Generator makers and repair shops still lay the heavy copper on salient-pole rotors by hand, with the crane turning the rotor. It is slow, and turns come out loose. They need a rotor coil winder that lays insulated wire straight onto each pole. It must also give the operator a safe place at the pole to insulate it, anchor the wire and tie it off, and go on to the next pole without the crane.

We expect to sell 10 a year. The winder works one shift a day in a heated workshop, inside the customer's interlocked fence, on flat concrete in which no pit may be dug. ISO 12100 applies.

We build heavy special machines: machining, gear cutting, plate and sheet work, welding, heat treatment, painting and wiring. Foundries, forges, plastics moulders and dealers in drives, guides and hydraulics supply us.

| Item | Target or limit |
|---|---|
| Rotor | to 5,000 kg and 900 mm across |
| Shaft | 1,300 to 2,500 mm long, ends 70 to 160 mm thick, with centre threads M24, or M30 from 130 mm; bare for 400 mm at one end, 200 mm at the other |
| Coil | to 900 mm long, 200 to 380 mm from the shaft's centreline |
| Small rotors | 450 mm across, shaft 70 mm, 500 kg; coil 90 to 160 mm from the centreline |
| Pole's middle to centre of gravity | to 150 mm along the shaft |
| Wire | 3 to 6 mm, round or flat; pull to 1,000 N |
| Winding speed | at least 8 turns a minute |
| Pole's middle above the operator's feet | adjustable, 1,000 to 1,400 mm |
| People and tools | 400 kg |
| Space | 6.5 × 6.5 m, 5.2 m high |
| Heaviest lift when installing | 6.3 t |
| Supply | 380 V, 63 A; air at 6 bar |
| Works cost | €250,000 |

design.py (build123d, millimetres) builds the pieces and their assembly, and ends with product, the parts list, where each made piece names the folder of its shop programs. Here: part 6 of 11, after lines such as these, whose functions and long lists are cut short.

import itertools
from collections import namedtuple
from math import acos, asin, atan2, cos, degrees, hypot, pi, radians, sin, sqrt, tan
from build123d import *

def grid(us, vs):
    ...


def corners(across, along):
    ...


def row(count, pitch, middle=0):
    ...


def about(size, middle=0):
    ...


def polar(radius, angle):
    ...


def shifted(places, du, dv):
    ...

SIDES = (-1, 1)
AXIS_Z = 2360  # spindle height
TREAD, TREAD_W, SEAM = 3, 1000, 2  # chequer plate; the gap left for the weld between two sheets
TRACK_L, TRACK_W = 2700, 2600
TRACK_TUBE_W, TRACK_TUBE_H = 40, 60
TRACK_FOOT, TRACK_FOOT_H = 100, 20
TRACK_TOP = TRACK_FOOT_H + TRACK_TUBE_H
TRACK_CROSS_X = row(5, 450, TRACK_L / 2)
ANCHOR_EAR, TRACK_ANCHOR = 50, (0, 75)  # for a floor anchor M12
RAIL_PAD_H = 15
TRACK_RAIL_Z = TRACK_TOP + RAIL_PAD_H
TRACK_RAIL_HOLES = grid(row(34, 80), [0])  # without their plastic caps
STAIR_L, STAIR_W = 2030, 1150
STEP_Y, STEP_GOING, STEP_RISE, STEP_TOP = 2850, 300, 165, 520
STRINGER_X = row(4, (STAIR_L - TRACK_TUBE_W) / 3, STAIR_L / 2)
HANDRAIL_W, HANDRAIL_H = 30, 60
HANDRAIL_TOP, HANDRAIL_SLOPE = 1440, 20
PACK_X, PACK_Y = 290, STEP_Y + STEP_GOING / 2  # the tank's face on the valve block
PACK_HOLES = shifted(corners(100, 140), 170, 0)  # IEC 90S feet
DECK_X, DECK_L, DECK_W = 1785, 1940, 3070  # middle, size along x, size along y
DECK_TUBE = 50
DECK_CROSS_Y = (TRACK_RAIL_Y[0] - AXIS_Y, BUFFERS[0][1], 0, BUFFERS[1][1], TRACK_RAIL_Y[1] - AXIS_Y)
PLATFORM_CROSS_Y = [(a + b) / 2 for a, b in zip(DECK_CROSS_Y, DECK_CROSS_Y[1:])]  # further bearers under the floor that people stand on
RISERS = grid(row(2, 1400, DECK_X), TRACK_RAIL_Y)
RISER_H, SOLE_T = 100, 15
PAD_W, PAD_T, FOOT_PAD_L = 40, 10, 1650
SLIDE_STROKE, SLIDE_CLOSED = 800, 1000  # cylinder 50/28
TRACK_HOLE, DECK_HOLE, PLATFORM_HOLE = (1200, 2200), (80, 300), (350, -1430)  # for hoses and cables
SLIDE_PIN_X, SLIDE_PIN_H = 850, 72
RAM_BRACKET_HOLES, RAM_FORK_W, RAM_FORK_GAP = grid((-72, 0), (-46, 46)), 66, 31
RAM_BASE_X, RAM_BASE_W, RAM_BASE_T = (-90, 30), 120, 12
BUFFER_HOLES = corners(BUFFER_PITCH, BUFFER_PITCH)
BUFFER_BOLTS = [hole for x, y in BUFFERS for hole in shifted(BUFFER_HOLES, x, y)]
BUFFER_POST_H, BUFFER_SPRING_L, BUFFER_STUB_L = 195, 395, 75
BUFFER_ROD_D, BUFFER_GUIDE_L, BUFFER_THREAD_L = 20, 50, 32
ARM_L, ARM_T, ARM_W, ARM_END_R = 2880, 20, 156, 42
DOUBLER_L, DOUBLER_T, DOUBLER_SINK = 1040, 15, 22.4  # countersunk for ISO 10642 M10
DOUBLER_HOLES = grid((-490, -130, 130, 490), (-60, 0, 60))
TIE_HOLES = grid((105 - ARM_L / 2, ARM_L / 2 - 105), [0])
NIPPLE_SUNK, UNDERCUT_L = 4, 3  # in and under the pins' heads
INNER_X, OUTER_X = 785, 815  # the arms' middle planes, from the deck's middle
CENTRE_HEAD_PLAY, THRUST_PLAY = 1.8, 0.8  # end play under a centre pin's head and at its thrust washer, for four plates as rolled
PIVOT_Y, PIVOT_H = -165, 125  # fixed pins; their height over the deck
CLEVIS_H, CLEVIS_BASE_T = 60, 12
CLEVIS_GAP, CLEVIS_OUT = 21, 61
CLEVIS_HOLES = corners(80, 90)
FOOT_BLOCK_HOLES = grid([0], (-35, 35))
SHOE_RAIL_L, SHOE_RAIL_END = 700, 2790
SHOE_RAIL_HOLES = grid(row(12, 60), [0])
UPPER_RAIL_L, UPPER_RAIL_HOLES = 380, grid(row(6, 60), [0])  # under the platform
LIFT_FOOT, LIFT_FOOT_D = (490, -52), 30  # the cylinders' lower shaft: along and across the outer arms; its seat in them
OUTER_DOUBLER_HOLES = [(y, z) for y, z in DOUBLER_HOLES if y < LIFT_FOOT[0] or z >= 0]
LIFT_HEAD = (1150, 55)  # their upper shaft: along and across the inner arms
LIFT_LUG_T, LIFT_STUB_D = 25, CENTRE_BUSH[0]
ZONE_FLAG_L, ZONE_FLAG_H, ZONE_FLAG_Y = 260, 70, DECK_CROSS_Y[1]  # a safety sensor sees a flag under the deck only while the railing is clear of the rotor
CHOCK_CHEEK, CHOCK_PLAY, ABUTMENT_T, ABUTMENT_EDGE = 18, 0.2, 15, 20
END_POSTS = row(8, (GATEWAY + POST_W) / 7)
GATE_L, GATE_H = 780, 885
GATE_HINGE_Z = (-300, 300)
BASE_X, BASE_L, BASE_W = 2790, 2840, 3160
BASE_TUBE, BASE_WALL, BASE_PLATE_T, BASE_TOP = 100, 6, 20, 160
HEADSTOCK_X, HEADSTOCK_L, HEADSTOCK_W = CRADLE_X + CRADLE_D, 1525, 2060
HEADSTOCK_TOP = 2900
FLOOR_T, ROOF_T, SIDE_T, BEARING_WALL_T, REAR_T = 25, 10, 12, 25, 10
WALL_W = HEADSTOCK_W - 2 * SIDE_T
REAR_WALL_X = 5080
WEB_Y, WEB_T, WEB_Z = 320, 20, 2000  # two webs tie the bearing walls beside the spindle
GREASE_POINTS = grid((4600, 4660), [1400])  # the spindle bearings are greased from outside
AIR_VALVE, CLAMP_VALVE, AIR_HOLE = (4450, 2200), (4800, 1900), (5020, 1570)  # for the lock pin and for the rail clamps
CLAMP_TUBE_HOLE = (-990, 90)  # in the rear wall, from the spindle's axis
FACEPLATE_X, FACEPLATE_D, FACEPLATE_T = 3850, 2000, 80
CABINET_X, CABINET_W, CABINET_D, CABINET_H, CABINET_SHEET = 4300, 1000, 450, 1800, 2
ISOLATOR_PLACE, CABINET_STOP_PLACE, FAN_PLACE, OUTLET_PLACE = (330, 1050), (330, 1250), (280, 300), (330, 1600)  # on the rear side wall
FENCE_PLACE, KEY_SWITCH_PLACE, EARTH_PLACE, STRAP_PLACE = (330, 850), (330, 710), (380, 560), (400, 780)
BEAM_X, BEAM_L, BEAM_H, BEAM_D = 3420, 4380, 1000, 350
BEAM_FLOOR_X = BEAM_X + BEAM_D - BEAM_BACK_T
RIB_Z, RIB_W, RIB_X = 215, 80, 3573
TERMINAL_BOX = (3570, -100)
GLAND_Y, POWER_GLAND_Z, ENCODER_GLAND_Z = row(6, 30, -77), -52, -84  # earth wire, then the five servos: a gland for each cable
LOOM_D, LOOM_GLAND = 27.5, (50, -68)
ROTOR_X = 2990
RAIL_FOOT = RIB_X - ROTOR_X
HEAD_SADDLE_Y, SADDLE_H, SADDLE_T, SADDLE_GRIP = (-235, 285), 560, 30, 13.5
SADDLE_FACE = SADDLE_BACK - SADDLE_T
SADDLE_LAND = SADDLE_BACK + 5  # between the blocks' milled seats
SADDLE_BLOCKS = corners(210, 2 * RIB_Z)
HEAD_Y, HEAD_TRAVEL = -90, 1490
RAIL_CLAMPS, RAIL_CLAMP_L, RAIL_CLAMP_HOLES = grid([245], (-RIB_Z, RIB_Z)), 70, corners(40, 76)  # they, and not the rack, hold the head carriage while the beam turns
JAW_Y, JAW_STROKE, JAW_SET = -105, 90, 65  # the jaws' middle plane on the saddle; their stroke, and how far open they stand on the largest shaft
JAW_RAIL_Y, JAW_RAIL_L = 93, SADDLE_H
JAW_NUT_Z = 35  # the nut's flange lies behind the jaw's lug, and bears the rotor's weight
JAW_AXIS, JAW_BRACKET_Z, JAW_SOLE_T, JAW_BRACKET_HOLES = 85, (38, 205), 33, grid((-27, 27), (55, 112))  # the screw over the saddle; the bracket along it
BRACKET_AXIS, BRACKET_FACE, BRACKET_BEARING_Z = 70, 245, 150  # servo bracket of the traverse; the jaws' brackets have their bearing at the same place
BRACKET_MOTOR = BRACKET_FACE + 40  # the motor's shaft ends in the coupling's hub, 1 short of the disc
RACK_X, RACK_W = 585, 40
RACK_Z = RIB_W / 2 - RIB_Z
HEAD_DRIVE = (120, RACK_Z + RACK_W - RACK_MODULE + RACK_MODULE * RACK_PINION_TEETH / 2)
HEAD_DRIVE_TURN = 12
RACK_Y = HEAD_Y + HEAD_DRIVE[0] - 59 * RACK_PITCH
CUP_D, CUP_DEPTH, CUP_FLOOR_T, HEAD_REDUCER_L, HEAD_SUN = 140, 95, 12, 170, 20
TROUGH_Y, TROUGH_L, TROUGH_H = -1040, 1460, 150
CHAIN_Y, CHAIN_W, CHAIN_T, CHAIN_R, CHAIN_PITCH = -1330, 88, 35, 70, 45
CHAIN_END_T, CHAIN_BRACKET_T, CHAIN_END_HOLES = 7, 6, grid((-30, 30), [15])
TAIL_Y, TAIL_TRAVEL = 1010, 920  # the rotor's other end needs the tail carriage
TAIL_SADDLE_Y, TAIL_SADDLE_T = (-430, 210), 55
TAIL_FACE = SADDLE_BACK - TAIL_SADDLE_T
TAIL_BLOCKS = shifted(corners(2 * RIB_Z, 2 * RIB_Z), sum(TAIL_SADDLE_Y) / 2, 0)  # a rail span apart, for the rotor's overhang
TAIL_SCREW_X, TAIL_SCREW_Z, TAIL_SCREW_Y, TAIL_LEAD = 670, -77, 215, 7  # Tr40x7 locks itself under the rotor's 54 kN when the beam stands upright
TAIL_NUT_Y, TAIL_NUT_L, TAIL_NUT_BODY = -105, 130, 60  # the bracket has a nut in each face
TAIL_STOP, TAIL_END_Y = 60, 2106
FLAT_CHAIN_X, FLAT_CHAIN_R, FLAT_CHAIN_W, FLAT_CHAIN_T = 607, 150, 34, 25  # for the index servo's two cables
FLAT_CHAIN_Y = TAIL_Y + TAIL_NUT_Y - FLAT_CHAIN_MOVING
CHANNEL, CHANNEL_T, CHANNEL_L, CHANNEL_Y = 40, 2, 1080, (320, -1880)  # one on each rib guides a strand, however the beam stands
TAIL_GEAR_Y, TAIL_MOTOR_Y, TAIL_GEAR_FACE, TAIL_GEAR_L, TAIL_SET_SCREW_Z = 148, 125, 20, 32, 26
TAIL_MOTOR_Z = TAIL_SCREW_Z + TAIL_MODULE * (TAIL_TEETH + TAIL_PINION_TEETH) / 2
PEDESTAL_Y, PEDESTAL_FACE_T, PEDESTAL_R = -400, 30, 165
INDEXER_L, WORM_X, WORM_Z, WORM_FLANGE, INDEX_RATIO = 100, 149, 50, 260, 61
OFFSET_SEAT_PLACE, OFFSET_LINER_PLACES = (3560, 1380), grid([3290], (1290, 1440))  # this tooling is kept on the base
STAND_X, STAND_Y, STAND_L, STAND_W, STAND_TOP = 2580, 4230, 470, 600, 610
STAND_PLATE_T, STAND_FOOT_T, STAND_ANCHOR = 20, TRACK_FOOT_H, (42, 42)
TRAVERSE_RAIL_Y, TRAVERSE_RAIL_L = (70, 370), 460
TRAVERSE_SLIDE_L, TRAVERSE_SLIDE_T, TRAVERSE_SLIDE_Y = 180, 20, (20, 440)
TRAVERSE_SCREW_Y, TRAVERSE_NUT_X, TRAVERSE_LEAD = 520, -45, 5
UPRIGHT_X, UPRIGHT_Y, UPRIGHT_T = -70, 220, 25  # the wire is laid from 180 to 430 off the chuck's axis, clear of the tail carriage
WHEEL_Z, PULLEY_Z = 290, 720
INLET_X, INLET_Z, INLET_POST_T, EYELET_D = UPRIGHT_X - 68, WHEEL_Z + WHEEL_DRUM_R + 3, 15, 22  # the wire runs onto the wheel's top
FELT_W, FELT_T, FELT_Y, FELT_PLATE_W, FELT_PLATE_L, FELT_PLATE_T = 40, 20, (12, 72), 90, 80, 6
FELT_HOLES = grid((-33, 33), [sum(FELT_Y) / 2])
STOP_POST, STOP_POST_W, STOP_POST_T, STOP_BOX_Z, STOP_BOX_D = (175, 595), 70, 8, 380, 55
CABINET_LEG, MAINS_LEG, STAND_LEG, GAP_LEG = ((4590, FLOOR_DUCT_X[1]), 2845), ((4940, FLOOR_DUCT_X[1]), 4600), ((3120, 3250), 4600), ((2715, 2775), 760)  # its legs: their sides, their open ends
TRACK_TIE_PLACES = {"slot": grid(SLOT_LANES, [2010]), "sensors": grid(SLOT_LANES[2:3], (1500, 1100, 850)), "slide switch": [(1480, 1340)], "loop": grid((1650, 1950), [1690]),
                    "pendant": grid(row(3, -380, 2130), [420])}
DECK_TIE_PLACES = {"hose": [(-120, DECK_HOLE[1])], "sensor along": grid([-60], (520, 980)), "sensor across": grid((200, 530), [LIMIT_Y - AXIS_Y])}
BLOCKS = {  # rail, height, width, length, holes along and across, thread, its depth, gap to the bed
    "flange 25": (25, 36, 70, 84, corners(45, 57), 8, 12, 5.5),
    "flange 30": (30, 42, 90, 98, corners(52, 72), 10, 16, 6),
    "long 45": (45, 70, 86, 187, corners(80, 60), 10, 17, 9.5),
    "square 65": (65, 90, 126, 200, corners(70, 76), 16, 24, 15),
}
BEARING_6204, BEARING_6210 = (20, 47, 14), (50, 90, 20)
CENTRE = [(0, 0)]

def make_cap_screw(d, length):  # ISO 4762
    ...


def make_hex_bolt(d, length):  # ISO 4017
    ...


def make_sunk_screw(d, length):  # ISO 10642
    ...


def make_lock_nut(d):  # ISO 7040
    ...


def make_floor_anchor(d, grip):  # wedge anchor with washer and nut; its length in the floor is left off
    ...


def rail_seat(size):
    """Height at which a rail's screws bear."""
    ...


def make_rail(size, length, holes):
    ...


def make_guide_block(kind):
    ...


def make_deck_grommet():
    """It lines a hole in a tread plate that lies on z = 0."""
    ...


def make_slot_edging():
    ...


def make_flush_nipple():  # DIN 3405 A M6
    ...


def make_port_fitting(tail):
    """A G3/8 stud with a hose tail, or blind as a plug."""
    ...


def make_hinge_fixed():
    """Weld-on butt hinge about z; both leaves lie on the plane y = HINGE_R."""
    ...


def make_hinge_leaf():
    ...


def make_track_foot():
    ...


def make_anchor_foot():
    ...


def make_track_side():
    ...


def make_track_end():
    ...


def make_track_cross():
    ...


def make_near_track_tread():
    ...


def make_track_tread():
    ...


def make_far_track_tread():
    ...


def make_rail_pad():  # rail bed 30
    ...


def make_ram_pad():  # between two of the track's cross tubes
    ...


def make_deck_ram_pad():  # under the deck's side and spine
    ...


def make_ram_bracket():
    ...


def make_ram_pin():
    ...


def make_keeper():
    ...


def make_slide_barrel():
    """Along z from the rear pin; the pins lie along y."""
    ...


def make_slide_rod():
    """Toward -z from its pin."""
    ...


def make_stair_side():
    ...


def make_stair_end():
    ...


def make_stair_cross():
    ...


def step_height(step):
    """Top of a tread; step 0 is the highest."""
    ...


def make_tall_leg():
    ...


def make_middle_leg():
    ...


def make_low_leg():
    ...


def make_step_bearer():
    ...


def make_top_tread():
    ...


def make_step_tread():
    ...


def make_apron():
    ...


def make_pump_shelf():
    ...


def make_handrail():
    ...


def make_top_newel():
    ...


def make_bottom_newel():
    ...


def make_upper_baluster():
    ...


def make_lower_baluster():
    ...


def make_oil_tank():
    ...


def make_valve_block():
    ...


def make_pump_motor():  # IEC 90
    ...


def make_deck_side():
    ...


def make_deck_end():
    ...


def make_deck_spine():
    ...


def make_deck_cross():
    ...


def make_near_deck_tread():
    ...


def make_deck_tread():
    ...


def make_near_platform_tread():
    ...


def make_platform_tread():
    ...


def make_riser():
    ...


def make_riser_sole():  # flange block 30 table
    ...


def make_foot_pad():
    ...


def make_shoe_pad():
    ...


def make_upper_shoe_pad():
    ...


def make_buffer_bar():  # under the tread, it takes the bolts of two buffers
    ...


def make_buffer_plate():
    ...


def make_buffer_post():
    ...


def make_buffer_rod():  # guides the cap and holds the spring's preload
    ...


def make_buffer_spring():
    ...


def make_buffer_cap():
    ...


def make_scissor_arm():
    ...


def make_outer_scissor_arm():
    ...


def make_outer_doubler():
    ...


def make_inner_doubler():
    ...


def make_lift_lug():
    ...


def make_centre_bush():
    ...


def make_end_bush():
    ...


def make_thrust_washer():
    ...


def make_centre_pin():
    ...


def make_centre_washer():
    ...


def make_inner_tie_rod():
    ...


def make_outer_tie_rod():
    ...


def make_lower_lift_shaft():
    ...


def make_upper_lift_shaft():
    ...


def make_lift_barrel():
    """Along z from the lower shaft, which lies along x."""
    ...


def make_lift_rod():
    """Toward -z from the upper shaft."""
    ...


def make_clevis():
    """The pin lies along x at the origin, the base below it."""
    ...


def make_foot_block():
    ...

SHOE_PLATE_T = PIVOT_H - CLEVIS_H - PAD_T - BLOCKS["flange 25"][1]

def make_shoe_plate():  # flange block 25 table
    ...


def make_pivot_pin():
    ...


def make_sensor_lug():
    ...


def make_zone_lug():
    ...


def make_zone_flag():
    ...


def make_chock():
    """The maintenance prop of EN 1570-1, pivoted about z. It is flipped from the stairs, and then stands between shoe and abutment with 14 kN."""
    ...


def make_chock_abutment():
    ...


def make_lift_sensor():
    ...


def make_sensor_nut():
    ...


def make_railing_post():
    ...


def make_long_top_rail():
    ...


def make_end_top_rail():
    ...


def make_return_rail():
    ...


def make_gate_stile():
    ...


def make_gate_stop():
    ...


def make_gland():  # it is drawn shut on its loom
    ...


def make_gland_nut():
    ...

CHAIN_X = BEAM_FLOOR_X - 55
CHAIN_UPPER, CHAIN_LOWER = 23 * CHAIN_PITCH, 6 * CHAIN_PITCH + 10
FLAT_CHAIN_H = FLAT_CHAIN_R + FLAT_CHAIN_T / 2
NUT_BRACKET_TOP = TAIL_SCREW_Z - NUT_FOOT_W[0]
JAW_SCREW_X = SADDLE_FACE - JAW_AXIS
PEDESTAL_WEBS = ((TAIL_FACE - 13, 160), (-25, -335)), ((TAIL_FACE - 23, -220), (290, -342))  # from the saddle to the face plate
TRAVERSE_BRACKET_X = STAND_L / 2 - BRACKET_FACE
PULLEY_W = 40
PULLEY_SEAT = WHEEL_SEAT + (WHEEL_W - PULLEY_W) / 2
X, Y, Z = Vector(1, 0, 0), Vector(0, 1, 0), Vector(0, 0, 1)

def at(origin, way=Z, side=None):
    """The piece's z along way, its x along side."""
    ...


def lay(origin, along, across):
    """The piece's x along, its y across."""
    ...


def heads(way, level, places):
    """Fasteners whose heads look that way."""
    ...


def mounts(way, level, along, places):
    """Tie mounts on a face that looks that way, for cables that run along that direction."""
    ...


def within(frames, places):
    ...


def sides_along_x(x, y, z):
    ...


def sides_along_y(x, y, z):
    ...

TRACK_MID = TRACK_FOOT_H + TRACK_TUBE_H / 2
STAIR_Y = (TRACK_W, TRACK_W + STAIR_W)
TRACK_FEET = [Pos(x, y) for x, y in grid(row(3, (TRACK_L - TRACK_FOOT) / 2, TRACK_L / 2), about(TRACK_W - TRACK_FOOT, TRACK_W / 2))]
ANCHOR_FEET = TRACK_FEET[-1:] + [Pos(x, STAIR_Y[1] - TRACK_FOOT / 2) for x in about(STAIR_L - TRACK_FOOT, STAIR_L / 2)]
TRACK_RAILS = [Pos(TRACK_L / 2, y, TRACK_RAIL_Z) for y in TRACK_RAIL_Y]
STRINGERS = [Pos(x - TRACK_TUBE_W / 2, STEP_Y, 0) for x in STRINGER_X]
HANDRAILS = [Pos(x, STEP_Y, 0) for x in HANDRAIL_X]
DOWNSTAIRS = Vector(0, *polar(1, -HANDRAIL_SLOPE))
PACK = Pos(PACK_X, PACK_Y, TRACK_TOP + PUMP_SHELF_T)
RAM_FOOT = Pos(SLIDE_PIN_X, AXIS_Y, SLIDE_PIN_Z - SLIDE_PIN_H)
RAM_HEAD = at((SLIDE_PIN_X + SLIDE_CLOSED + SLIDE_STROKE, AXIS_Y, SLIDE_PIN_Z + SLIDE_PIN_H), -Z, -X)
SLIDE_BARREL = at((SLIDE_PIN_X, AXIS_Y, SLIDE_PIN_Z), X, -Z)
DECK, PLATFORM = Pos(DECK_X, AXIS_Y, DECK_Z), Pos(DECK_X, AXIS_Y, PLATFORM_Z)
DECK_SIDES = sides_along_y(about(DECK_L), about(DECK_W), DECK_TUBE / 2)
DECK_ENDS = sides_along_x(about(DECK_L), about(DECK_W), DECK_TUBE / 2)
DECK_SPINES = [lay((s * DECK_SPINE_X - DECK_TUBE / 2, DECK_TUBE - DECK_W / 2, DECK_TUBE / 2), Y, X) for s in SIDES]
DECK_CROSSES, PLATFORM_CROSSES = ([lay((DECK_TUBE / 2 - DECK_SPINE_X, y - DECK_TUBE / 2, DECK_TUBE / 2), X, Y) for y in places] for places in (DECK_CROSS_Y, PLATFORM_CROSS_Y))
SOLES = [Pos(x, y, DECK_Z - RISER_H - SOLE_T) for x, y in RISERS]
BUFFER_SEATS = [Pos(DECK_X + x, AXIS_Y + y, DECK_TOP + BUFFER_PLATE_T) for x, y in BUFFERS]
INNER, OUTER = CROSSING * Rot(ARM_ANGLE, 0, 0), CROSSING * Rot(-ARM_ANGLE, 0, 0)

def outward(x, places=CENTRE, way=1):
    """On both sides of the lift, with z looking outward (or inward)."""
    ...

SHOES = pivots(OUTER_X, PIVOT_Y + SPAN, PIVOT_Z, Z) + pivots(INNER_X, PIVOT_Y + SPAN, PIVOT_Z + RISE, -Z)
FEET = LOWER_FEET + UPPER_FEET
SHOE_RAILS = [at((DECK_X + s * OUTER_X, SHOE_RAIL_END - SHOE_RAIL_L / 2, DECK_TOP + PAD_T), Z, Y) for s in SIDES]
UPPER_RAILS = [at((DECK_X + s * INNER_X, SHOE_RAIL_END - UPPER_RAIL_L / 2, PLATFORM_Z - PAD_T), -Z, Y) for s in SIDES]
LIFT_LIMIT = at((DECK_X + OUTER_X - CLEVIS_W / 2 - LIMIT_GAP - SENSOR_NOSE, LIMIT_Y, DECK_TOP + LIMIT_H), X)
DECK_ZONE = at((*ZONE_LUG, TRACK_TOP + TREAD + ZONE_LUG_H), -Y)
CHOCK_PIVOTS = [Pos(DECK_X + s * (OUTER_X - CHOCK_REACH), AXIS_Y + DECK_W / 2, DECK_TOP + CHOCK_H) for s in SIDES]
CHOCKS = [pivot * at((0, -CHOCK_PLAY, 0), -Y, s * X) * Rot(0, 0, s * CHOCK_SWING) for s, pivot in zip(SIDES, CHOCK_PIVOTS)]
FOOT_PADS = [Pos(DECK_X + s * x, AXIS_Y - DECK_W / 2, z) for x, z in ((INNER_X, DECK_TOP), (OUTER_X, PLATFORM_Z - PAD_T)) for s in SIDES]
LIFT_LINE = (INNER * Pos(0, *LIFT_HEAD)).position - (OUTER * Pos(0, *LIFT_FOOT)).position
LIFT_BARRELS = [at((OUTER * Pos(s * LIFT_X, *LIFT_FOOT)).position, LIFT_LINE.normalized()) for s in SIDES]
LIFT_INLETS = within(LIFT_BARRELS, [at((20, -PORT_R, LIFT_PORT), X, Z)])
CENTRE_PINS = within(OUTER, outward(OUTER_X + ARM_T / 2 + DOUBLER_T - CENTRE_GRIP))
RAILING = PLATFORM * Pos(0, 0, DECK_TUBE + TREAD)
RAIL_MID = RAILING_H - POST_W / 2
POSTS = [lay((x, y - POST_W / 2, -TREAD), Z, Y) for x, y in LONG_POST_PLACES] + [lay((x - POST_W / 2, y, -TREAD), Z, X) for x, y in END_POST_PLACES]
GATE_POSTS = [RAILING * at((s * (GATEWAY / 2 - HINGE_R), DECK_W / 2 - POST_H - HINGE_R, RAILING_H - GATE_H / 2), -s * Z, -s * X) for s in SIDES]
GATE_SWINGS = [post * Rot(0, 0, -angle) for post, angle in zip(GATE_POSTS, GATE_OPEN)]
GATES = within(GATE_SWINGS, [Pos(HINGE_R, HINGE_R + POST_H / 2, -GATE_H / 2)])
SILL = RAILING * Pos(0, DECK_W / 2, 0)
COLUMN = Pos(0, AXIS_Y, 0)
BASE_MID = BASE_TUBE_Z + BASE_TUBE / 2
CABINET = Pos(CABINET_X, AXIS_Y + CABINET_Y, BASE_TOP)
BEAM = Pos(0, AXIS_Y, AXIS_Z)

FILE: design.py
BEAM_HALVES = [BEAM * Rot(angle, 0, 0) for angle in (0, 180)]
BEAM_RAILS = [BEAM * at((RIB_X, 0, s * RIB_Z), -X) for s in SIDES]
RACK = BEAM * Pos(ROTOR_X + RACK_X, RACK_Y, RACK_Z)
TROUGH = BEAM * Pos(BEAM_FLOOR_X, TROUGH_Y, RACK_Z)
CHAIN = BEAM * Pos(CHAIN_X, CHAIN_Y, RACK_Z + 2 + CHAIN_R)
CHAIN_END = CHAIN * Pos(0, CHAIN_UPPER, CHAIN_R)
FLAT_CHAIN = BEAM * Pos(ROTOR_X + FLAT_CHAIN_X, FLAT_CHAIN_Y, RACK_Z + CHANNEL_T + FLAT_CHAIN_H)
CHANNELS = [half * Pos(ROTOR_X + FLAT_CHAIN_X, y, RACK_Z) for half, y in zip(BEAM_HALVES, CHANNEL_Y)]
TERMINALS = BEAM * Pos(*TERMINAL_BOX, -BEAM_H / 2)
BEAM_EARTH = TERMINALS * at((140, GLAND_Y[0] - TERMINAL_BOX[1] - 70, 0), -Z)
HEAD, TAIL = BEAM * Pos(ROTOR_X, HEAD_Y, 0), BEAM * Pos(ROTOR_X, TAIL_Y, 0)
BEAM_BLOCKS = within(HEAD, heads("-X", RAIL_FOOT, SADDLE_BLOCKS)) + within(TAIL, heads("-X", RAIL_FOOT, TAIL_BLOCKS))
HEAD_CLAMPS = within(HEAD, heads("-X", RAIL_FOOT, RAIL_CLAMPS))
CUP = HEAD * at((SADDLE_FACE, *HEAD_DRIVE), X, -Z)
HEAD_OUTPUT = CUP * Pos(0, 0, CUP_DEPTH)
HEAD_REDUCER = HEAD_OUTPUT * Rot(0, 0, HEAD_DRIVE_TURN)
HEAD_MOTOR = HEAD_REDUCER * Pos(0, 0, -HEAD_REDUCER_L)
SHUT_JAWS = [HEAD * Pos(0, JAW_Y, 0) * Rot(angle, 0, 0) for angle in (0, 180)]
JAWS = within(SHUT_JAWS, [Pos(0, 0, JAW_SET)])
JAW_RAILS = within(SHUT_JAWS, [at((SADDLE_FACE, JAW_RAIL_Y, 0), -X, Z)])
JAW_SCREWS = within(SHUT_JAWS, [Pos(JAW_SCREW_X, 0, 0)])
JAW_NUTS = within(JAW_SCREWS, [at((0, 0, JAW_NUT_Z + JAW_SET), -Z, Y)])
JAW_OUTPUTS = within(JAW_SCREWS, [at((0, 0, JAW_BRACKET_Z[1]), -Z)])
JAW_MOTORS = [output * Rot(0, 0, angle) for output, angle in zip(JAW_OUTPUTS, (90, -90))]
TAIL_SCREW = BEAM * at((ROTOR_X + TAIL_SCREW_X, TAIL_SCREW_Y, TAIL_SCREW_Z), Y)
TAIL_BEARINGS = [TAIL_SCREW, TAIL_SCREW * at((0, 0, TAIL_END_Y - TAIL_SCREW_Y), -Z)]
TAIL_MOTOR = BEAM * at((ROTOR_X + TAIL_SCREW_X, TAIL_MOTOR_Y, TAIL_MOTOR_Z), Y)
TAIL_NUT = TAIL * at((TAIL_SCREW_X, TAIL_NUT_Y, TAIL_SCREW_Z), Y)
TAIL_NUTS = [TAIL_NUT, TAIL_NUT * at((0, 0, TAIL_NUT_L), -Z)]
FLAT_CHAIN_END = TAIL * Pos(FLAT_CHAIN_X, TAIL_NUT_Y, NUT_BRACKET_TOP)
TAIL_SERVO_CASE = TAIL_MOTOR * Rot(0, 0, 90)
KEY_UP = Rot(0, 0, -90)
TAIL_GEARS = [frame * KEY_UP * Pos(0, 0, TAIL_GEAR_Y - y) for frame, y in ((TAIL_MOTOR, TAIL_MOTOR_Y), (TAIL_SCREW, TAIL_SCREW_Y))]
INDEXER = TAIL * at((0, PEDESTAL_Y, 0), -Y)
INDEX_MOTOR = INDEXER * at((WORM_X, -WORM_FLANGE, WORM_Z), Y)
CHUCK = INDEXER * Pos(0, 0, INDEXER_L)
OFFSET_SEAT = COLUMN * Pos(*OFFSET_SEAT_PLACE, BASE_TOP)
WEBS = [TAIL * at((*a, 0), Z, Vector(b) - Vector(a)) for a, b in PEDESTAL_WEBS]

# Wire stand
STAND = Pos(STAND_X, STAND_Y, 0)
STAND_LEGS = within(STAND, [Pos(x, y) for x, y in shifted(corners(STAND_L - DECK_TUBE, STAND_W - DECK_TUBE), STAND_L / 2, STAND_W / 2)])
STAND_FEET = [leg * Rot(0, 0, angle) for leg, angle in zip(STAND_LEGS, (180, 90, 270, 0))]
STAND_MID = STAND_TOP - STAND_PLATE_T - DECK_TUBE / 2
TABLE = STAND * Pos(STAND_L / 2, 0, STAND_TOP)
TRAVERSE_RAILS = [TABLE * Pos(0, y, 0) for y in TRAVERSE_RAIL_Y]
TRAVERSE_SCREW = TABLE * at((TRAVERSE_BRACKET_X, TRAVERSE_SCREW_Y, BRACKET_AXIS), X, -Z)
TRAVERSE_NUT = TABLE * at((TRAVERSE_NUT_X, TRAVERSE_SCREW_Y, BRACKET_AXIS), X)
BRAKE, PULLEY = (TABLE * at((UPRIGHT_X + UPRIGHT_T / 2, UPRIGHT_Y, z), -X) for z in (WHEEL_Z, PULLEY_Z))
PULLEY_BEARINGS = [PULLEY * Pos(0, 0, PULLEY_SEAT + z) for z in (0, PULLEY_W - BEARING_6204[2])]
INLET = TABLE * Pos(INLET_X, TRAVERSE_SLIDE_Y[1], INLET_Z)
FELT_JAWS = [INLET * Rot(0, 180, 0), INLET * Pos(0, sum(FELT_Y)) * Rot(0, 0, 180)]
PAD_SPRINGS = within(INLET, heads("+Z", FELT_T + FELT_PLATE_T, FELT_HOLES))
UPRIGHT = TABLE * Pos(UPRIGHT_X, UPRIGHT_Y, 0)

STOP_BOX = TABLE * at((*STOP_POST, STOP_BOX_Z), Y)
BRACKETS = JAW_SCREWS + [TRAVERSE_SCREW]
TRAVERSE_SHAFT = TRAVERSE_SCREW * at((0, 0, BRACKET_MOTOR), -Z)
SMALL_MOTORS = [TRAVERSE_SHAFT, HEAD_MOTOR]

# Earth studs of the three frames that stand on the floor
BASE_EARTH = COLUMN * at((CABINET_LEG[0][0] - 80, BASE_W / 2, BASE_MID), Y, -Z)
TRACK_EARTH = at((STAIR_L, STEP_Y + STEP_GOING, TRACK_MID), X, -Y)
STAND_EARTH = STAND_LEGS[3] * at((0, -DECK_TUBE / 2, 150), -Y, -Z)

# Tie mounts, by the weldment that bears them
NEAR_WALL, BEAM_REAR_X = -WALL_W / 2, BEAM_X + BEAM_D
CLAMP_TUBE_Z = AXIS_Z + CLAMP_TUBE_HOLE[1]
HEADSTOCK_TIES = {name: within(COLUMN, places) for name, places in {
    "along": mounts("+Y", NEAR_WALL, X, grid((4920, 4730, 4530, 4330), [2080])),
    **{name: mounts("+Y", WEB_Y + WEB_T / 2, X, grid((4730, 4520), [z])) for name, z in (("main motor", 2060), ("main encoder", 2140))},
    "supply": mounts("+Y", NEAR_WALL, Z, [(4940, 1740)]), "lock": mounts("+Y", NEAR_WALL, X, [(4340, AXIS_Z)]), "reeds": mounts("+X", HEADSTOCK_X + BEARING_WALL_T, Z, [(-780, 2170)]),
    "clamp up": mounts("+Y", NEAR_WALL, Z, [(CLAMP_VALVE[0] + 9, 2250), (5550, 2700)]), "clamp along": mounts("+Y", NEAR_WALL, X, grid((4950, 5300), [CLAMP_TUBE_Z])),
    **{f"grease {i}": mounts("+Y", NEAR_WALL, Z, grid([x], row(3, 380, 2000))) + mounts("+Z", AXIS_Z + 90, Y, [((4390, 4790)[i], -WEB_Y)]) for i, (x, _) in enumerate(GREASE_POINTS)},
}.items()}
REAR_WALL_TIES = {"across": within(COLUMN, mounts("-X", REAR_WALL_X, Y, grid(row(5, -320, -180), [1450]))), "up": within(COLUMN, mounts("-X", REAR_WALL_X, Z, grid([-940], (1700, 1970))))}
ROOF_TIES = within(COLUMN, mounts("-Z", HEADSTOCK_TOP - ROOF_T, Y, grid([5550], (-780, -260))))
WALL_TIE_Z = {"stop": CABINET_STOP_PLACE[1] - 40, "fence": FENCE_PLACE[1], "key": KEY_SWITCH_PLACE[1], "fan": FAN_PLACE[1] + 10, "earth": EARTH_PLACE[1] - 10}  # each by a slot of the duct
CABINET_TIES = {
    "mains": within(CABINET, mounts("-X", CABINET_W - CABINET_SHEET, Z, grid([230], (630, 760)))),
    **{name: within(CABINET, mounts("-X", CABINET_W - CABINET_SHEET, Y, [(140, z)])) for name, z in WALL_TIE_Z.items()},
}
BEAM_TIES = {name: within(BEAM, places) for name, places in {
    "index rear": mounts("+X", BEAM_REAR_X, Z, [(-25, -260)]),
    "tail": mounts("+X", BEAM_REAR_X, Z, [(-135, -250)]), "head": mounts("+X", BEAM_REAR_X, Z, [(-175, -250)]), "air": mounts("+X", BEAM_REAR_X, Y, [(-100, -30)]),
    "index": mounts("+Z", RACK_Z, Y, grid([BEAM_FLOOR_X - 16], [60, *row(5, 290, 800)])),  # the first two keep the cables off the tail gear
    "flat chain": mounts("+Z", RACK_Z, Y, [(ROTOR_X + FLAT_CHAIN_X, CHANNEL_Y[0] + CHANNEL_L + 15)]),
}.items()}
FACEPLATE_TIES = within(BEAM, mounts("-X", FACEPLATE_X, Z, grid(LOOM_GLAND[:1], (-170, -420))))
TROUGH_TIES = {name: within(BEAM, mounts("+Z", RACK_Z + 2, Y, grid([CHAIN_X + x], row(3, -310, -710)))) for name, x in (("motor", -5), ("signal", 27))}
EDGE_X = SADDLE_FACE + SADDLE_T / 2
HEAD_TIES = {name: within(HEAD, places) for name, places in {
    "bracket": mounts("+Z", CHAIN_END.position.Z - AXIS_Z + CHAIN_END_T + CHAIN_BRACKET_T, Y, grid((577, 545), [-185])),
    "edge": mounts("-Y", HEAD_SADDLE_Y[0], Z, grid([EDGE_X], (215, -215))), "bottom": mounts("-Z", -SADDLE_H / 2, Y, grid([EDGE_X], (-140, 30))),
    "air": mounts("+X", SADDLE_LAND, Y, grid((60, 240), [45])), "link": mounts("+Y", HEAD_SADDLE_Y[1], Z, [(EDGE_X, 0)]),
}.items()}
TAIL_TIES = {
    "land": within(TAIL, mounts("+X", SADDLE_LAND, Y, grid(row(3, -180, -140), [110]))),
    "edge": within(TAIL, mounts("-Y", TAIL_SADDLE_Y[0], Z, [(TAIL_FACE + 25, -20)]) + mounts("-Y", TAIL_SADDLE_Y[0], (X + 2 * Z).normalized(), [(TAIL_FACE + 20, -230)])),
}
TRACK_TIES = {
    **{name: mounts("+Z", TRACK_TOP + TREAD, Y if name in ("slot", "sensors") else X, places) for name, places in TRACK_TIE_PLACES.items()},
    "valves": mounts("+Z", TRACK_TOP, X, grid(STRINGER_X[1:2], [3200])), "pump": mounts("+Z", TRACK_TOP, X, grid(STRINGER_X[2:], [2980])),
}
DECK_TIES = {
    **{name: within(DECK, mounts("+Z", DECK_TUBE + TREAD, Y if name == "sensor along" else X, places)) for name, places in DECK_TIE_PLACES.items()},
    "loop": within(DECK, mounts("-Z", 0, X, [(560, DECK_CROSS_Y[3])])),
    "pendant": within(DECK, mounts("-Z", DECK_TUBE, X, [(365, -1060)]) + mounts("-Z", 0, Y, [(615, DECK_CROSS_Y[0])]) + mounts("-Z", 0, Vector(polar(1, 30)), [(505, (DECK_TUBE - DECK_W) / 2)])),
}
PLATFORM_TIES = {
    "pendant": within(RAILING, mounts("-Y", -DECK_W / 2, Z, [(END_POSTS[5], RAIL_MID)])),
    "floor": within(PLATFORM, mounts("-Z", 0, Y, grid([280], (DECK_CROSS_Y[0], *PLATFORM_CROSS_Y)))), "sill": within(PLATFORM, mounts("-Z", 0, Y, grid(about(440), [(DECK_W - DECK_TUBE) / 2]))),
}
STAND_TIES = {
    "leg": within(STAND_LEGS[3], mounts("+X", DECK_TUBE / 2, Z, [(0, 260)])), "brake": within(STAND, mounts("+X", STAND_L, Z, [(330, STAND_MID)])),
    "stop": within(TABLE, mounts("+Y", STOP_POST[1], Z, [(STOP_POST[0], 150)])),
}


def all_of(groups):
    return [place for places in groups.values() for place in places]


# Bodies that come in sets, in the order of their frames above
DECKS = ["deck", "platform"]
ARMS = ["inner arms", "outer arms"]
SHOE_BODIES = ["lower shoe 1", "lower shoe 2", "upper shoe 1", "upper shoe 2"]
CLEVIS_BODIES = ["deck", "deck", "platform", "platform"] + SHOE_BODIES
BUFFER_BODIES = [f"buffer {i}" for i in (1, 2, 3, 4)]
ROLLER_BODIES = [f"roller {i}" for i in (1, 2, 3, 4)]
BARREL_BODIES, ROD_BODIES = ["lift barrel 1", "lift barrel 2"], ["lift rod 1", "lift rod 2"]
GATE_BODIES = ["near gate", "far gate"]
CHOCK_BODIES = ["near chock", "far chock"]
CARRIAGE_BODIES = ["head carriage", "tail carriage"]
JAW_BODIES = ["upper jaw", "lower jaw"]
BRACKET_BODIES = ["head carriage", "head carriage", "frame"]
SCREW_BODIES = ["upper jaw screw", "lower jaw screw", "traverse screw"]

# A standard part that serves in several places has one line in the parts list
ALSO_SERVES_AS = {
    "Headstock bolt": "Cradle tie bolt, Pinion bolt", "Cabinet bolt": "Wheel bolt, Roller pin bolt, Duct bolt", "Bracket screw": "Ram bracket screw, Index servo screw", "Cover screw": "Panel screw, Hatch screw",
    "Guard screw": "Chain end screw, Channel screw, Stand guard screw, Air unit screw, Socket screw", "Block screw": "Indexer screw",
    "Track rail screw": "Clevis screw, Torque arm screw, Servo screw, Seal ring screw, Gap ring screw", "Traverse slide screw": "Tail nut screw",
    "Main servo screw": "Jaw rail screw", "Brake screw": "Jaw slide screw", "Rack screw": "Foot block screw, Liner screw", "Sole screw": "Slip ring screw, Rail clamp screw",
    "Chuck screw": "End plate screw", "Shoe rail screw": "Chain screw, Flat chain screw, Nut flange screw, Jaw servo screw", "Isolator screw": "Stop box screw",
    "Pendant screw": "Pendant back screw", "Grip screw": "Chock bolt, Pinch bolt", "Wheel washer": "Roller pin washer", "Pole nut": "Pad nut",
    "Lift sensor": "Zone sensor", "Sensor nut": "Zone sensor nut", "Earth stud": "Strap stud",
    "Tie mount": "Rear wall tie, Headstock tie, Roof tie, Cabinet tie, Faceplate tie, Beam tie, Trough tie, Head tie, Tail tie, Track tie, Deck tie, Platform tie, Stand tie",
}
LISTED_AS = {use: part for part, uses in ALSO_SERVES_AS.items() for use in uses.split(", ")}
COPIES, NUMBERS = {}, {}


def put(body, name, piece, places):
    """Copies of a piece on one body, or shared evenly among a list of bodies."""
    places = places if isinstance(places, list) else [places]
    bodies = body if isinstance(body, list) else [body]
    shapes = [place * piece for place in places]
    part = LISTED_AS.get(name, name)
    numbers = NUMBERS.setdefault(part, itertools.count(1))
    COPIES.setdefault(name, []).extend((f"{part}-{next(numbers)}", bodies[i * len(bodies) // len(shapes)], shape) for i, shape in enumerate(shapes))
    return shapes


if __name__ == "__main__":
    assembly = Compound(children=[
        *put("frame", "Track foot", make_track_foot(), TRACK_FEET[:-1]),  # Track foot
        *put("frame", "Anchor foot", make_anchor_foot(), ANCHOR_FEET),  # Anchor foot
        *put("frame", "Anchor bolt", make_floor_anchor(12, TRACK_FOOT_H), within(ANCHOR_FEET, heads("+Z", 0, [TRACK_ANCHOR]))),  # Anchor bolt
        *put("frame", "Track side", make_track_side(), sides_along_x((0, TRACK_L), (0, TRACK_W), TRACK_MID)),  # Track side
        *put("frame", "Track end", make_track_end(), sides_along_y((0, TRACK_L), (0, TRACK_W), TRACK_MID)),  # Track end
        *put("frame", "Track cross", make_track_cross(), [lay((x - TRACK_TUBE_W / 2, TRACK_TUBE_W, TRACK_MID), Y, X) for x in TRACK_CROSS_X]),  # Track cross
        *put("frame", "Ram pad", make_ram_pad(), RAM_FOOT * Pos(0, 0, -TREAD)),  # Ram pad
        *put("deck", "Deck ram pad", make_deck_ram_pad(), RAM_HEAD),  # Deck ram pad
        *put("frame", "Track tread", make_track_tread(), Pos(0, 0, TRACK_TOP)),  # Track tread
        *put("frame", "Near track tread", make_near_track_tread(), Pos(0, 0, TRACK_TOP)),  # Near track tread
        *put("frame", "Far track tread", make_far_track_tread(), Pos(0, 0, TRACK_TOP)),  # Far track tread
        *put("frame", "Slot edging", make_slot_edging(), Pos(*TRACK_HOLE, TRACK_TOP)),  # Slot edging
        *put("frame", "Rail pad", make_rail_pad(), within(TRACK_RAILS, [Pos(0, 0, -RAIL_PAD_H)])),  # Rail pad
        *put("frame", "Track rail", make_rail(30, TRACK_L, TRACK_RAIL_HOLES), TRACK_RAILS),  # Track rail
        *put("frame", "Track rail screw", make_cap_screw(8, 25), within(TRACK_RAILS, heads("+Z", rail_seat(30), TRACK_RAIL_HOLES))),  # Track rail screw
        *put("frame", "Stair side", make_stair_side(), sides_along_x((0, STAIR_L), STAIR_Y, TRACK_MID)),  # Stair side
        *put("frame", "Stair end", make_stair_end(), sides_along_y((0, STAIR_L), STAIR_Y, TRACK_MID)),  # Stair end
        *put("frame", "Stair cross", make_stair_cross(), [lay((x - TRACK_TUBE_W / 2, TRACK_W + TRACK_TUBE_W, TRACK_MID), Y, X) for x in STRINGER_X[1:3]]),  # Stair cross
        *put("frame", "Tall leg", make_tall_leg(), within(STRINGERS, [lay((0, y, TRACK_TOP), Z, X) for y in (TRACK_TUBE_H / 2, STEP_GOING - TRACK_TUBE_H / 2)])),  # Tall leg
        *put("frame", "Middle leg", make_middle_leg(), within(STRINGERS, [lay((0, 2 * STEP_GOING - TRACK_TUBE_H / 2, TRACK_TOP), Z, X)])),  # Middle leg
        *put("frame", "Low leg", make_low_leg(), within(STRINGERS, [lay((0, 3 * STEP_GOING - TRACK_TUBE_H / 2, TRACK_TOP), Z, X)])),  # Low leg
        *put("frame", "Step bearer", make_step_bearer(), within(STRINGERS, [lay((0, i * STEP_GOING, step_height(i) - TREAD - TRACK_TUBE_H / 2), Y, X) for i in range(3)])),  # Step bearer
        *put("frame", "Top tread", make_top_tread(), Pos(0, STEP_Y + STEP_GOING / 2, STEP_TOP)),  # Top tread
        *put("frame", "Step tread", make_step_tread(), [Pos(0, STEP_Y + (i + 0.5) * STEP_GOING, step_height(i)) for i in (1, 2)]),  # Step tread
        *put("frame", "Apron", make_apron(), Pos(0, TRACK_W, TRACK_TOP)),  # Apron
        *put("frame", "Pump shelf", make_pump_shelf(), Pos(0, PACK_Y, TRACK_TOP)),  # Pump shelf
        *put("frame", "Top newel", make_top_newel(), within(HANDRAILS, [lay((0, 0, step_height(0)), Z, Y)])),  # Top newel
        *put("frame", "Upper baluster", make_upper_baluster(), within(HANDRAILS, [lay((0, STEP_GOING - HANDRAIL_W, step_height(0)), Z, Y)])),  # Upper baluster
        *put("frame", "Lower baluster", make_lower_baluster(), within(HANDRAILS, [lay((0, 2 * STEP_GOING - HANDRAIL_W, step_height(1)), Z, Y)])),  # Lower baluster
        *put("frame", "Bottom newel", make_bottom_newel(), within(HANDRAILS, [lay((0, 3 * STEP_GOING, step_height(2)), Z, -Y)])),  # Bottom newel
        *put("frame", "Handrail", make_handrail(), within(HANDRAILS, [lay((0, 0, HANDRAIL_TOP), DOWNSTAIRS, DOWNSTAIRS.cross(X))])),  # Handrail
        *put("frame", "Oil tank", make_oil_tank(), PACK),  # Oil tank
        *put("frame", "Valve block", make_valve_block(), PACK),  # Valve block
        *put("frame", "Pump motor", make_pump_motor(), PACK),  # Pump motor
        *put("frame", "Pump bolt", make_hex_bolt(8, 20), within(PACK, heads("+Z", 12, PACK_HOLES))),  # Pump bolt
        *put(["frame", "deck"], "Ram bracket", make_ram_bracket(), [RAM_FOOT, RAM_HEAD]),  # Ram bracket
        *put(["frame", "deck"], "Ram bracket screw", make_cap_screw(12, 35), within([RAM_FOOT, RAM_HEAD], heads("+Z", RAM_BASE_T, RAM_BRACKET_HOLES))),  # Bracket screw
        *put(["frame", "deck"], "Ram pin", make_ram_pin(), within([RAM_FOOT, RAM_HEAD], heads("+Y", -RAM_FORK_W / 2, [(0, SLIDE_PIN_H)]))),  # Ram pin
        *put(["frame", "deck"], "Keeper", make_keeper(), within([RAM_FOOT, RAM_HEAD], heads("+Y", RAM_FORK_W / 2, [(0, SLIDE_PIN_H)]))),  # Keeper
        *put(["frame", "deck"], "Keeper screw", make_sunk_screw(8, 20), within([RAM_FOOT, RAM_HEAD], heads("+Y", RAM_FORK_W / 2 + 6, [(0, SLIDE_PIN_H)]))),  # Keeper screw
        *put("frame", "Slide barrel", make_slide_barrel(), SLIDE_BARREL),  # Slide barrel
        *put("deck", "Slide rod", make_slide_rod(), SLIDE_BARREL * Pos(0, 0, SLIDE_CLOSED + SLIDE_STROKE)),  # Slide rod
        *put("deck", "Track block", make_guide_block("flange 30"), [Pos(x, y, TRACK_RAIL_Z) for x, y in RISERS]),  # Track block
        *put("deck", "Riser sole", make_riser_sole(), SOLES),  # Riser sole
        *put("deck", "Sole screw", make_cap_screw(10, 30), within(SOLES, heads("+Z", SOLE_T, BLOCKS["flange 30"][4]))),  # Sole screw
        *put("deck", "Riser", make_riser(), within(SOLES, [lay((0, -TRACK_TUBE_W / 2, SOLE_T), Z, Y)])),  # Riser
        *put(DECKS, "Deck side", make_deck_side(), within([DECK, PLATFORM], DECK_SIDES)),  # Deck side
        *put(DECKS, "Deck end", make_deck_end(), within([DECK, PLATFORM], DECK_ENDS)),  # Deck end
        *put(DECKS, "Deck spine", make_deck_spine(), within([DECK, PLATFORM], DECK_SPINES)),  # Deck spine
        *put(DECKS, "Deck cross", make_deck_cross(), within([DECK, PLATFORM], DECK_CROSSES)),  # Deck cross
        *put("platform", "Deck cross", make_deck_cross(), within(PLATFORM, PLATFORM_CROSSES)),  # Deck cross
        *put("deck", "Deck tread", make_deck_tread(), DECK * Pos(0, 0, DECK_TUBE)),  # Deck tread
        *put("deck", "Near deck tread", make_near_deck_tread(), DECK * Pos(0, 0, DECK_TUBE)),  # Near deck tread
        *put("platform", "Platform tread", make_platform_tread(), PLATFORM * Pos(0, 0, DECK_TUBE)),  # Platform tread
        *put("platform", "Near platform tread", make_near_platform_tread(), PLATFORM * Pos(0, 0, DECK_TUBE)),  # Near platform tread
        *put("deck", "Deck grommet", make_deck_grommet(), DECK * Pos(*DECK_HOLE, DECK_TUBE)),  # Deck grommet
        *put("platform", "Gland", make_gland(), within(RAILING, heads("+Z", 0, [PLATFORM_HOLE]))),  # Gland
        *put("platform", "Gland nut", make_gland_nut(), within(RAILING, heads("-Z", -TREAD, [PLATFORM_HOLE]))),  # Gland nut
        *put(DECKS, "Foot pad", make_foot_pad(), FOOT_PADS),  # Foot pad
        *put("deck", "Shoe pad", make_shoe_pad(), SHOE_RAILS),  # Shoe pad
        *put("deck", "Shoe rail", make_rail(25, SHOE_RAIL_L, SHOE_RAIL_HOLES), SHOE_RAILS),  # Shoe rail
        *put("deck", "Shoe rail screw", make_cap_screw(6, 20), within(SHOE_RAILS, heads("+Z", rail_seat(25), SHOE_RAIL_HOLES))),  # Shoe rail screw
        *put("platform", "Upper shoe pad", make_upper_shoe_pad(), UPPER_RAILS),  # Upper shoe pad
        *put("platform", "Upper shoe rail", make_rail(25, UPPER_RAIL_L, UPPER_RAIL_HOLES), UPPER_RAILS),  # Upper shoe rail
        *put("platform", "Shoe rail screw", make_cap_screw(6, 20), within(UPPER_RAILS, heads("+Z", rail_seat(25), UPPER_RAIL_HOLES))),  # Shoe rail screw
        *put("deck", "Sensor lug", make_sensor_lug(), LIFT_LIMIT),  # Sensor lug
        *put("deck", "Lift sensor", make_lift_sensor(), LIFT_LIMIT),  # Lift sensor
        *put("deck", "Sensor nut", make_sensor_nut(), LIFT_LIMIT),  # Sensor nut
        *put("frame", "Zone lug", make_zone_lug(), DECK_ZONE),  # Zone lug
        *put("frame", "Zone sensor", make_lift_sensor(), DECK_ZONE),  # Lift sensor
        *put("frame", "Zone sensor nut", make_sensor_nut(), DECK_ZONE),  # Sensor nut
        *put("deck", "Zone flag", make_zone_flag(), DECK * Pos(0, ZONE_FLAG_Y, 0)),  # Zone flag
        *put("deck", "Chock abutment", make_chock_abutment(), [pivot * at((0, ABUTMENT_T / 2, 0), Z, s * X) for s, pivot in zip(SIDES, CHOCK_PIVOTS)]),  # Chock abutment
        *put(CHOCK_BODIES, "Chock", make_chock(), CHOCKS),  # Chock
        *put("deck", "Chock bolt", make_hex_bolt(12, 50), within(CHOCK_PIVOTS, heads("+Y", ABUTMENT_T, CENTRE))),  # Grip screw
        *put("deck", "Chock nut", make_lock_nut(12), within(CHOCK_PIVOTS, heads("-Y", -CHOCK_CHEEK - 2 * CHOCK_PLAY, CENTRE))),  # Chock nut
        *put(DECKS, "Foot block", make_foot_block(), within(FEET, [Pos(0, 0, -PIVOT_H)])),  # Foot block
        *put(DECKS, "Foot block screw", make_cap_screw(8, 45), within(FEET, heads("+Z", PAD_T + 36 - PIVOT_H, FOOT_BLOCK_HOLES))),  # Rack screw
        *put(SHOE_BODIES, "Shoe block", make_guide_block("flange 25"), within(SHOES, [at((0, 0, PAD_T - PIVOT_H), Z, Y)])),  # Shoe block
        *put(SHOE_BODIES, "Shoe plate", make_shoe_plate(), within(SHOES, [Pos(0, 0, -CLEVIS_H - SHOE_PLATE_T)])),  # Shoe plate
        *put(SHOE_BODIES, "Shoe screw", make_cap_screw(8, 20), within(within(SHOES, [at((0, 0, -CLEVIS_H - SHOE_PLATE_T), Z, Y)]), heads("+Z", 10, BLOCKS["flange 25"][4]))),  # Shoe screw
        *put(CLEVIS_BODIES, "Clevis", make_clevis(), FEET + SHOES),  # Clevis
        *put(CLEVIS_BODIES, "Clevis screw", make_cap_screw(8, 25), within(FEET + SHOES, heads("+Z", CLEVIS_BASE_T - CLEVIS_H, CLEVIS_HOLES))),  # Track rail screw
        *put(CLEVIS_BODIES, "Pivot pin", make_pivot_pin(), within(FEET + SHOES, heads("+X", -CLEVIS_OUT / 2, CENTRE))),  # Pivot pin
        *put(CLEVIS_BODIES, "Flush nipple", make_flush_nipple(), within(FEET + SHOES, heads("-X", NIPPLE_SUNK - 5 - CLEVIS_OUT / 2, CENTRE))),  # Flush nipple
        *put(CLEVIS_BODIES, "Keeper", make_keeper(), within(FEET + SHOES, heads("+X", CLEVIS_OUT / 2, CENTRE))),  # Keeper
        *put(CLEVIS_BODIES, "Keeper screw", make_sunk_screw(8, 20), within(FEET + SHOES, heads("+X", CLEVIS_OUT / 2 + 6, CENTRE))),  # Keeper screw
        *put("deck", "Buffer plate", make_buffer_plate(), BUFFER_SEATS),  # Buffer plate
        *put("deck", "Buffer post", make_buffer_post(), BUFFER_SEATS),  # Buffer post

        *put("deck", "Buffer bolt", make_hex_bolt(10, 30), within(BUFFER_SEATS, heads("+Z", 0, BUFFER_HOLES))),  # Buffer bolt
        *put("deck", "Buffer bar", make_buffer_bar(), [DECK * Pos(0, y, DECK_TUBE) for y in sorted({y for _, y in BUFFER_BOLTS})]),  # Buffer bar
        *put("deck", "Buffer spring", make_buffer_spring(), BUFFER_SEATS),  # Buffer spring
        *put(BUFFER_BODIES, "Buffer rod", make_buffer_rod(), within(BUFFER_SEATS, [Pos(0, 0, BUFFER_POST_H - BUFFER_GUIDE_L)])),  # Buffer rod
        *put(BUFFER_BODIES, "Buffer cap", make_buffer_cap(), within(BUFFER_SEATS, [Pos(0, 0, BUFFER_SPRING_L)])),  # Buffer cap
        *put("inner arms", "Scissor arm", make_scissor_arm(), [INNER * Pos(s * INNER_X, 0, 0) for s in SIDES]),  # Scissor arm
        *put("outer arms", "Outer scissor arm", make_outer_scissor_arm(), [OUTER * Pos(s * OUTER_X, 0, 0) for s in SIDES]),  # Outer scissor arm
        *put("inner arms", "Inner doubler", make_inner_doubler(), [INNER * Pos(s * (INNER_X - (ARM_T + DOUBLER_T) / 2), 0, 0) for s in SIDES]),  # Inner doubler
        *put("outer arms", "Outer doubler", make_outer_doubler(), [OUTER * Pos(s * (OUTER_X + (ARM_T + DOUBLER_T) / 2), 0, 0) for s in SIDES]),  # Outer doubler
        *put("inner arms", "Doubler screw", make_sunk_screw(10, 30), within(INNER, outward(INNER_X - ARM_T / 2 - DOUBLER_T, DOUBLER_HOLES, -1))),  # Doubler screw
        *put("outer arms", "Doubler screw", make_sunk_screw(10, 30), within(OUTER, outward(OUTER_X + ARM_T / 2 + DOUBLER_T, OUTER_DOUBLER_HOLES))),  # Doubler screw
        *put(ARMS, "Centre bush", make_centre_bush(), within(INNER, outward(INNER_X - ARM_T / 2)) + within(OUTER, outward(OUTER_X - ARM_T / 2))),  # Centre bush
        *put("inner arms", "End bush", make_end_bush(), within(INNER, outward(INNER_X - ARM_T / 2, grid(about(ARM_L), [0])))),  # End bush
        *put("outer arms", "End bush", make_end_bush(), within(OUTER, outward(OUTER_X - ARM_T / 2, grid(about(ARM_L), [0])))),  # End bush
        *put("inner arms", "Inner tie rod", make_inner_tie_rod(), within(INNER, heads("+X", 0, TIE_HOLES))),  # Inner tie rod
        *put("outer arms", "Outer tie rod", make_outer_tie_rod(), within(OUTER, heads("+X", 0, TIE_HOLES))),  # Outer tie rod
        *put(ARMS, "Tie rod nut", make_lock_nut(16), within(INNER, outward(INNER_X + ARM_T / 2, TIE_HOLES)) + within(OUTER, outward(OUTER_X + ARM_T / 2, TIE_HOLES))),  # Tie rod nut
        *put("inner arms", "Lift lug", make_lift_lug(), [INNER * Pos(s * (INNER_X - (ARM_T + LIFT_LUG_T) / 2), *LIFT_HEAD) for s in SIDES]),  # Lift lug
        *put("inner arms", "Upper lift shaft", make_upper_lift_shaft(), INNER * at((0, *LIFT_HEAD), X)),  # Upper lift shaft
        *put("outer arms", "Lower lift shaft", make_lower_lift_shaft(), OUTER * at((0, *LIFT_FOOT), X)),  # Lower lift shaft
        *put("outer arms", "Tie rod nut", make_lock_nut(16), within(OUTER, outward(OUTER_X + ARM_T / 2 + DOUBLER_T, [LIFT_FOOT]))),  # Tie rod nut
        *put("outer arms", "Centre pin", make_centre_pin(), CENTRE_PINS),  # Centre pin
        *put("outer arms", "Flush nipple", make_flush_nipple(), within(CENTRE_PINS, heads("-Z", NIPPLE_SUNK - 8, CENTRE))),  # Flush nipple
        *put("outer arms", "Thrust washer", make_thrust_washer(), within(OUTER, outward(OUTER_X - (ARM_T + THRUST_PLAY) / 2, way=-1))),  # Thrust washer
        *put("outer arms", "Centre washer", make_centre_washer(), within(OUTER, outward(OUTER_X + ARM_T / 2 + DOUBLER_T))),  # Centre washer
        *put("outer arms", "Centre nut", make_lock_nut(24), within(OUTER, outward(OUTER_X + ARM_T / 2 + DOUBLER_T + 5))),  # Centre nut
        *put(BARREL_BODIES, "Lift barrel", make_lift_barrel(), LIFT_BARRELS),  # Lift barrel
        *put(ROD_BODIES, "Lift rod", make_lift_rod(), within(LIFT_BARRELS, [Pos(0, 0, LIFT_LINE.length)])),  # Lift rod
        *put(BARREL_BODIES[0], "Hose end", make_port_fitting(tail=True), LIFT_INLETS[0]),  # Hose end
        *put(BARREL_BODIES[1], "Bleed plug", make_port_fitting(tail=False), LIFT_INLETS[1]),  # Bleed plug
        *put("platform", "Railing post", make_railing_post(), within(RAILING, POSTS)),  # Railing post
        *put("platform", "Long top rail", make_long_top_rail(), within(RAILING, sides_along_y(about(DECK_L), about(DECK_W), RAIL_MID))),  # Long top rail
        *put("platform", "End top rail", make_end_top_rail(), RAILING * lay((-DECK_L / 2, -DECK_W / 2, RAIL_MID), X, Y)),  # End top rail
        *put("platform", "Return rail", make_return_rail(), [RAILING * lay((s * DECK_L / 2, DECK_W / 2, RAIL_MID), -s * X, -Y) for s in SIDES]),  # Return rail
        *put("platform", "Gate stop", make_gate_stop(), SILL),  # Gate stop
        *put("platform", "Hinge fixed", make_hinge_fixed(), within(GATE_POSTS, [Pos(0, 0, z) for z in GATE_HINGE_Z])),  # Hinge fixed
        *put(GATE_BODIES, "Hinge leaf", make_hinge_leaf(), within(GATE_SWINGS, [Pos(0, 0, z) for z in GATE_HINGE_Z])),  # Hinge leaf
        *put(GATE_BODIES, "Gate stile", make_gate_stile(), within(GATES, [lay((0, 0, 0), Z, X), lay((GATE_L, 0, 0), Z, -X)])),  # Gate stile
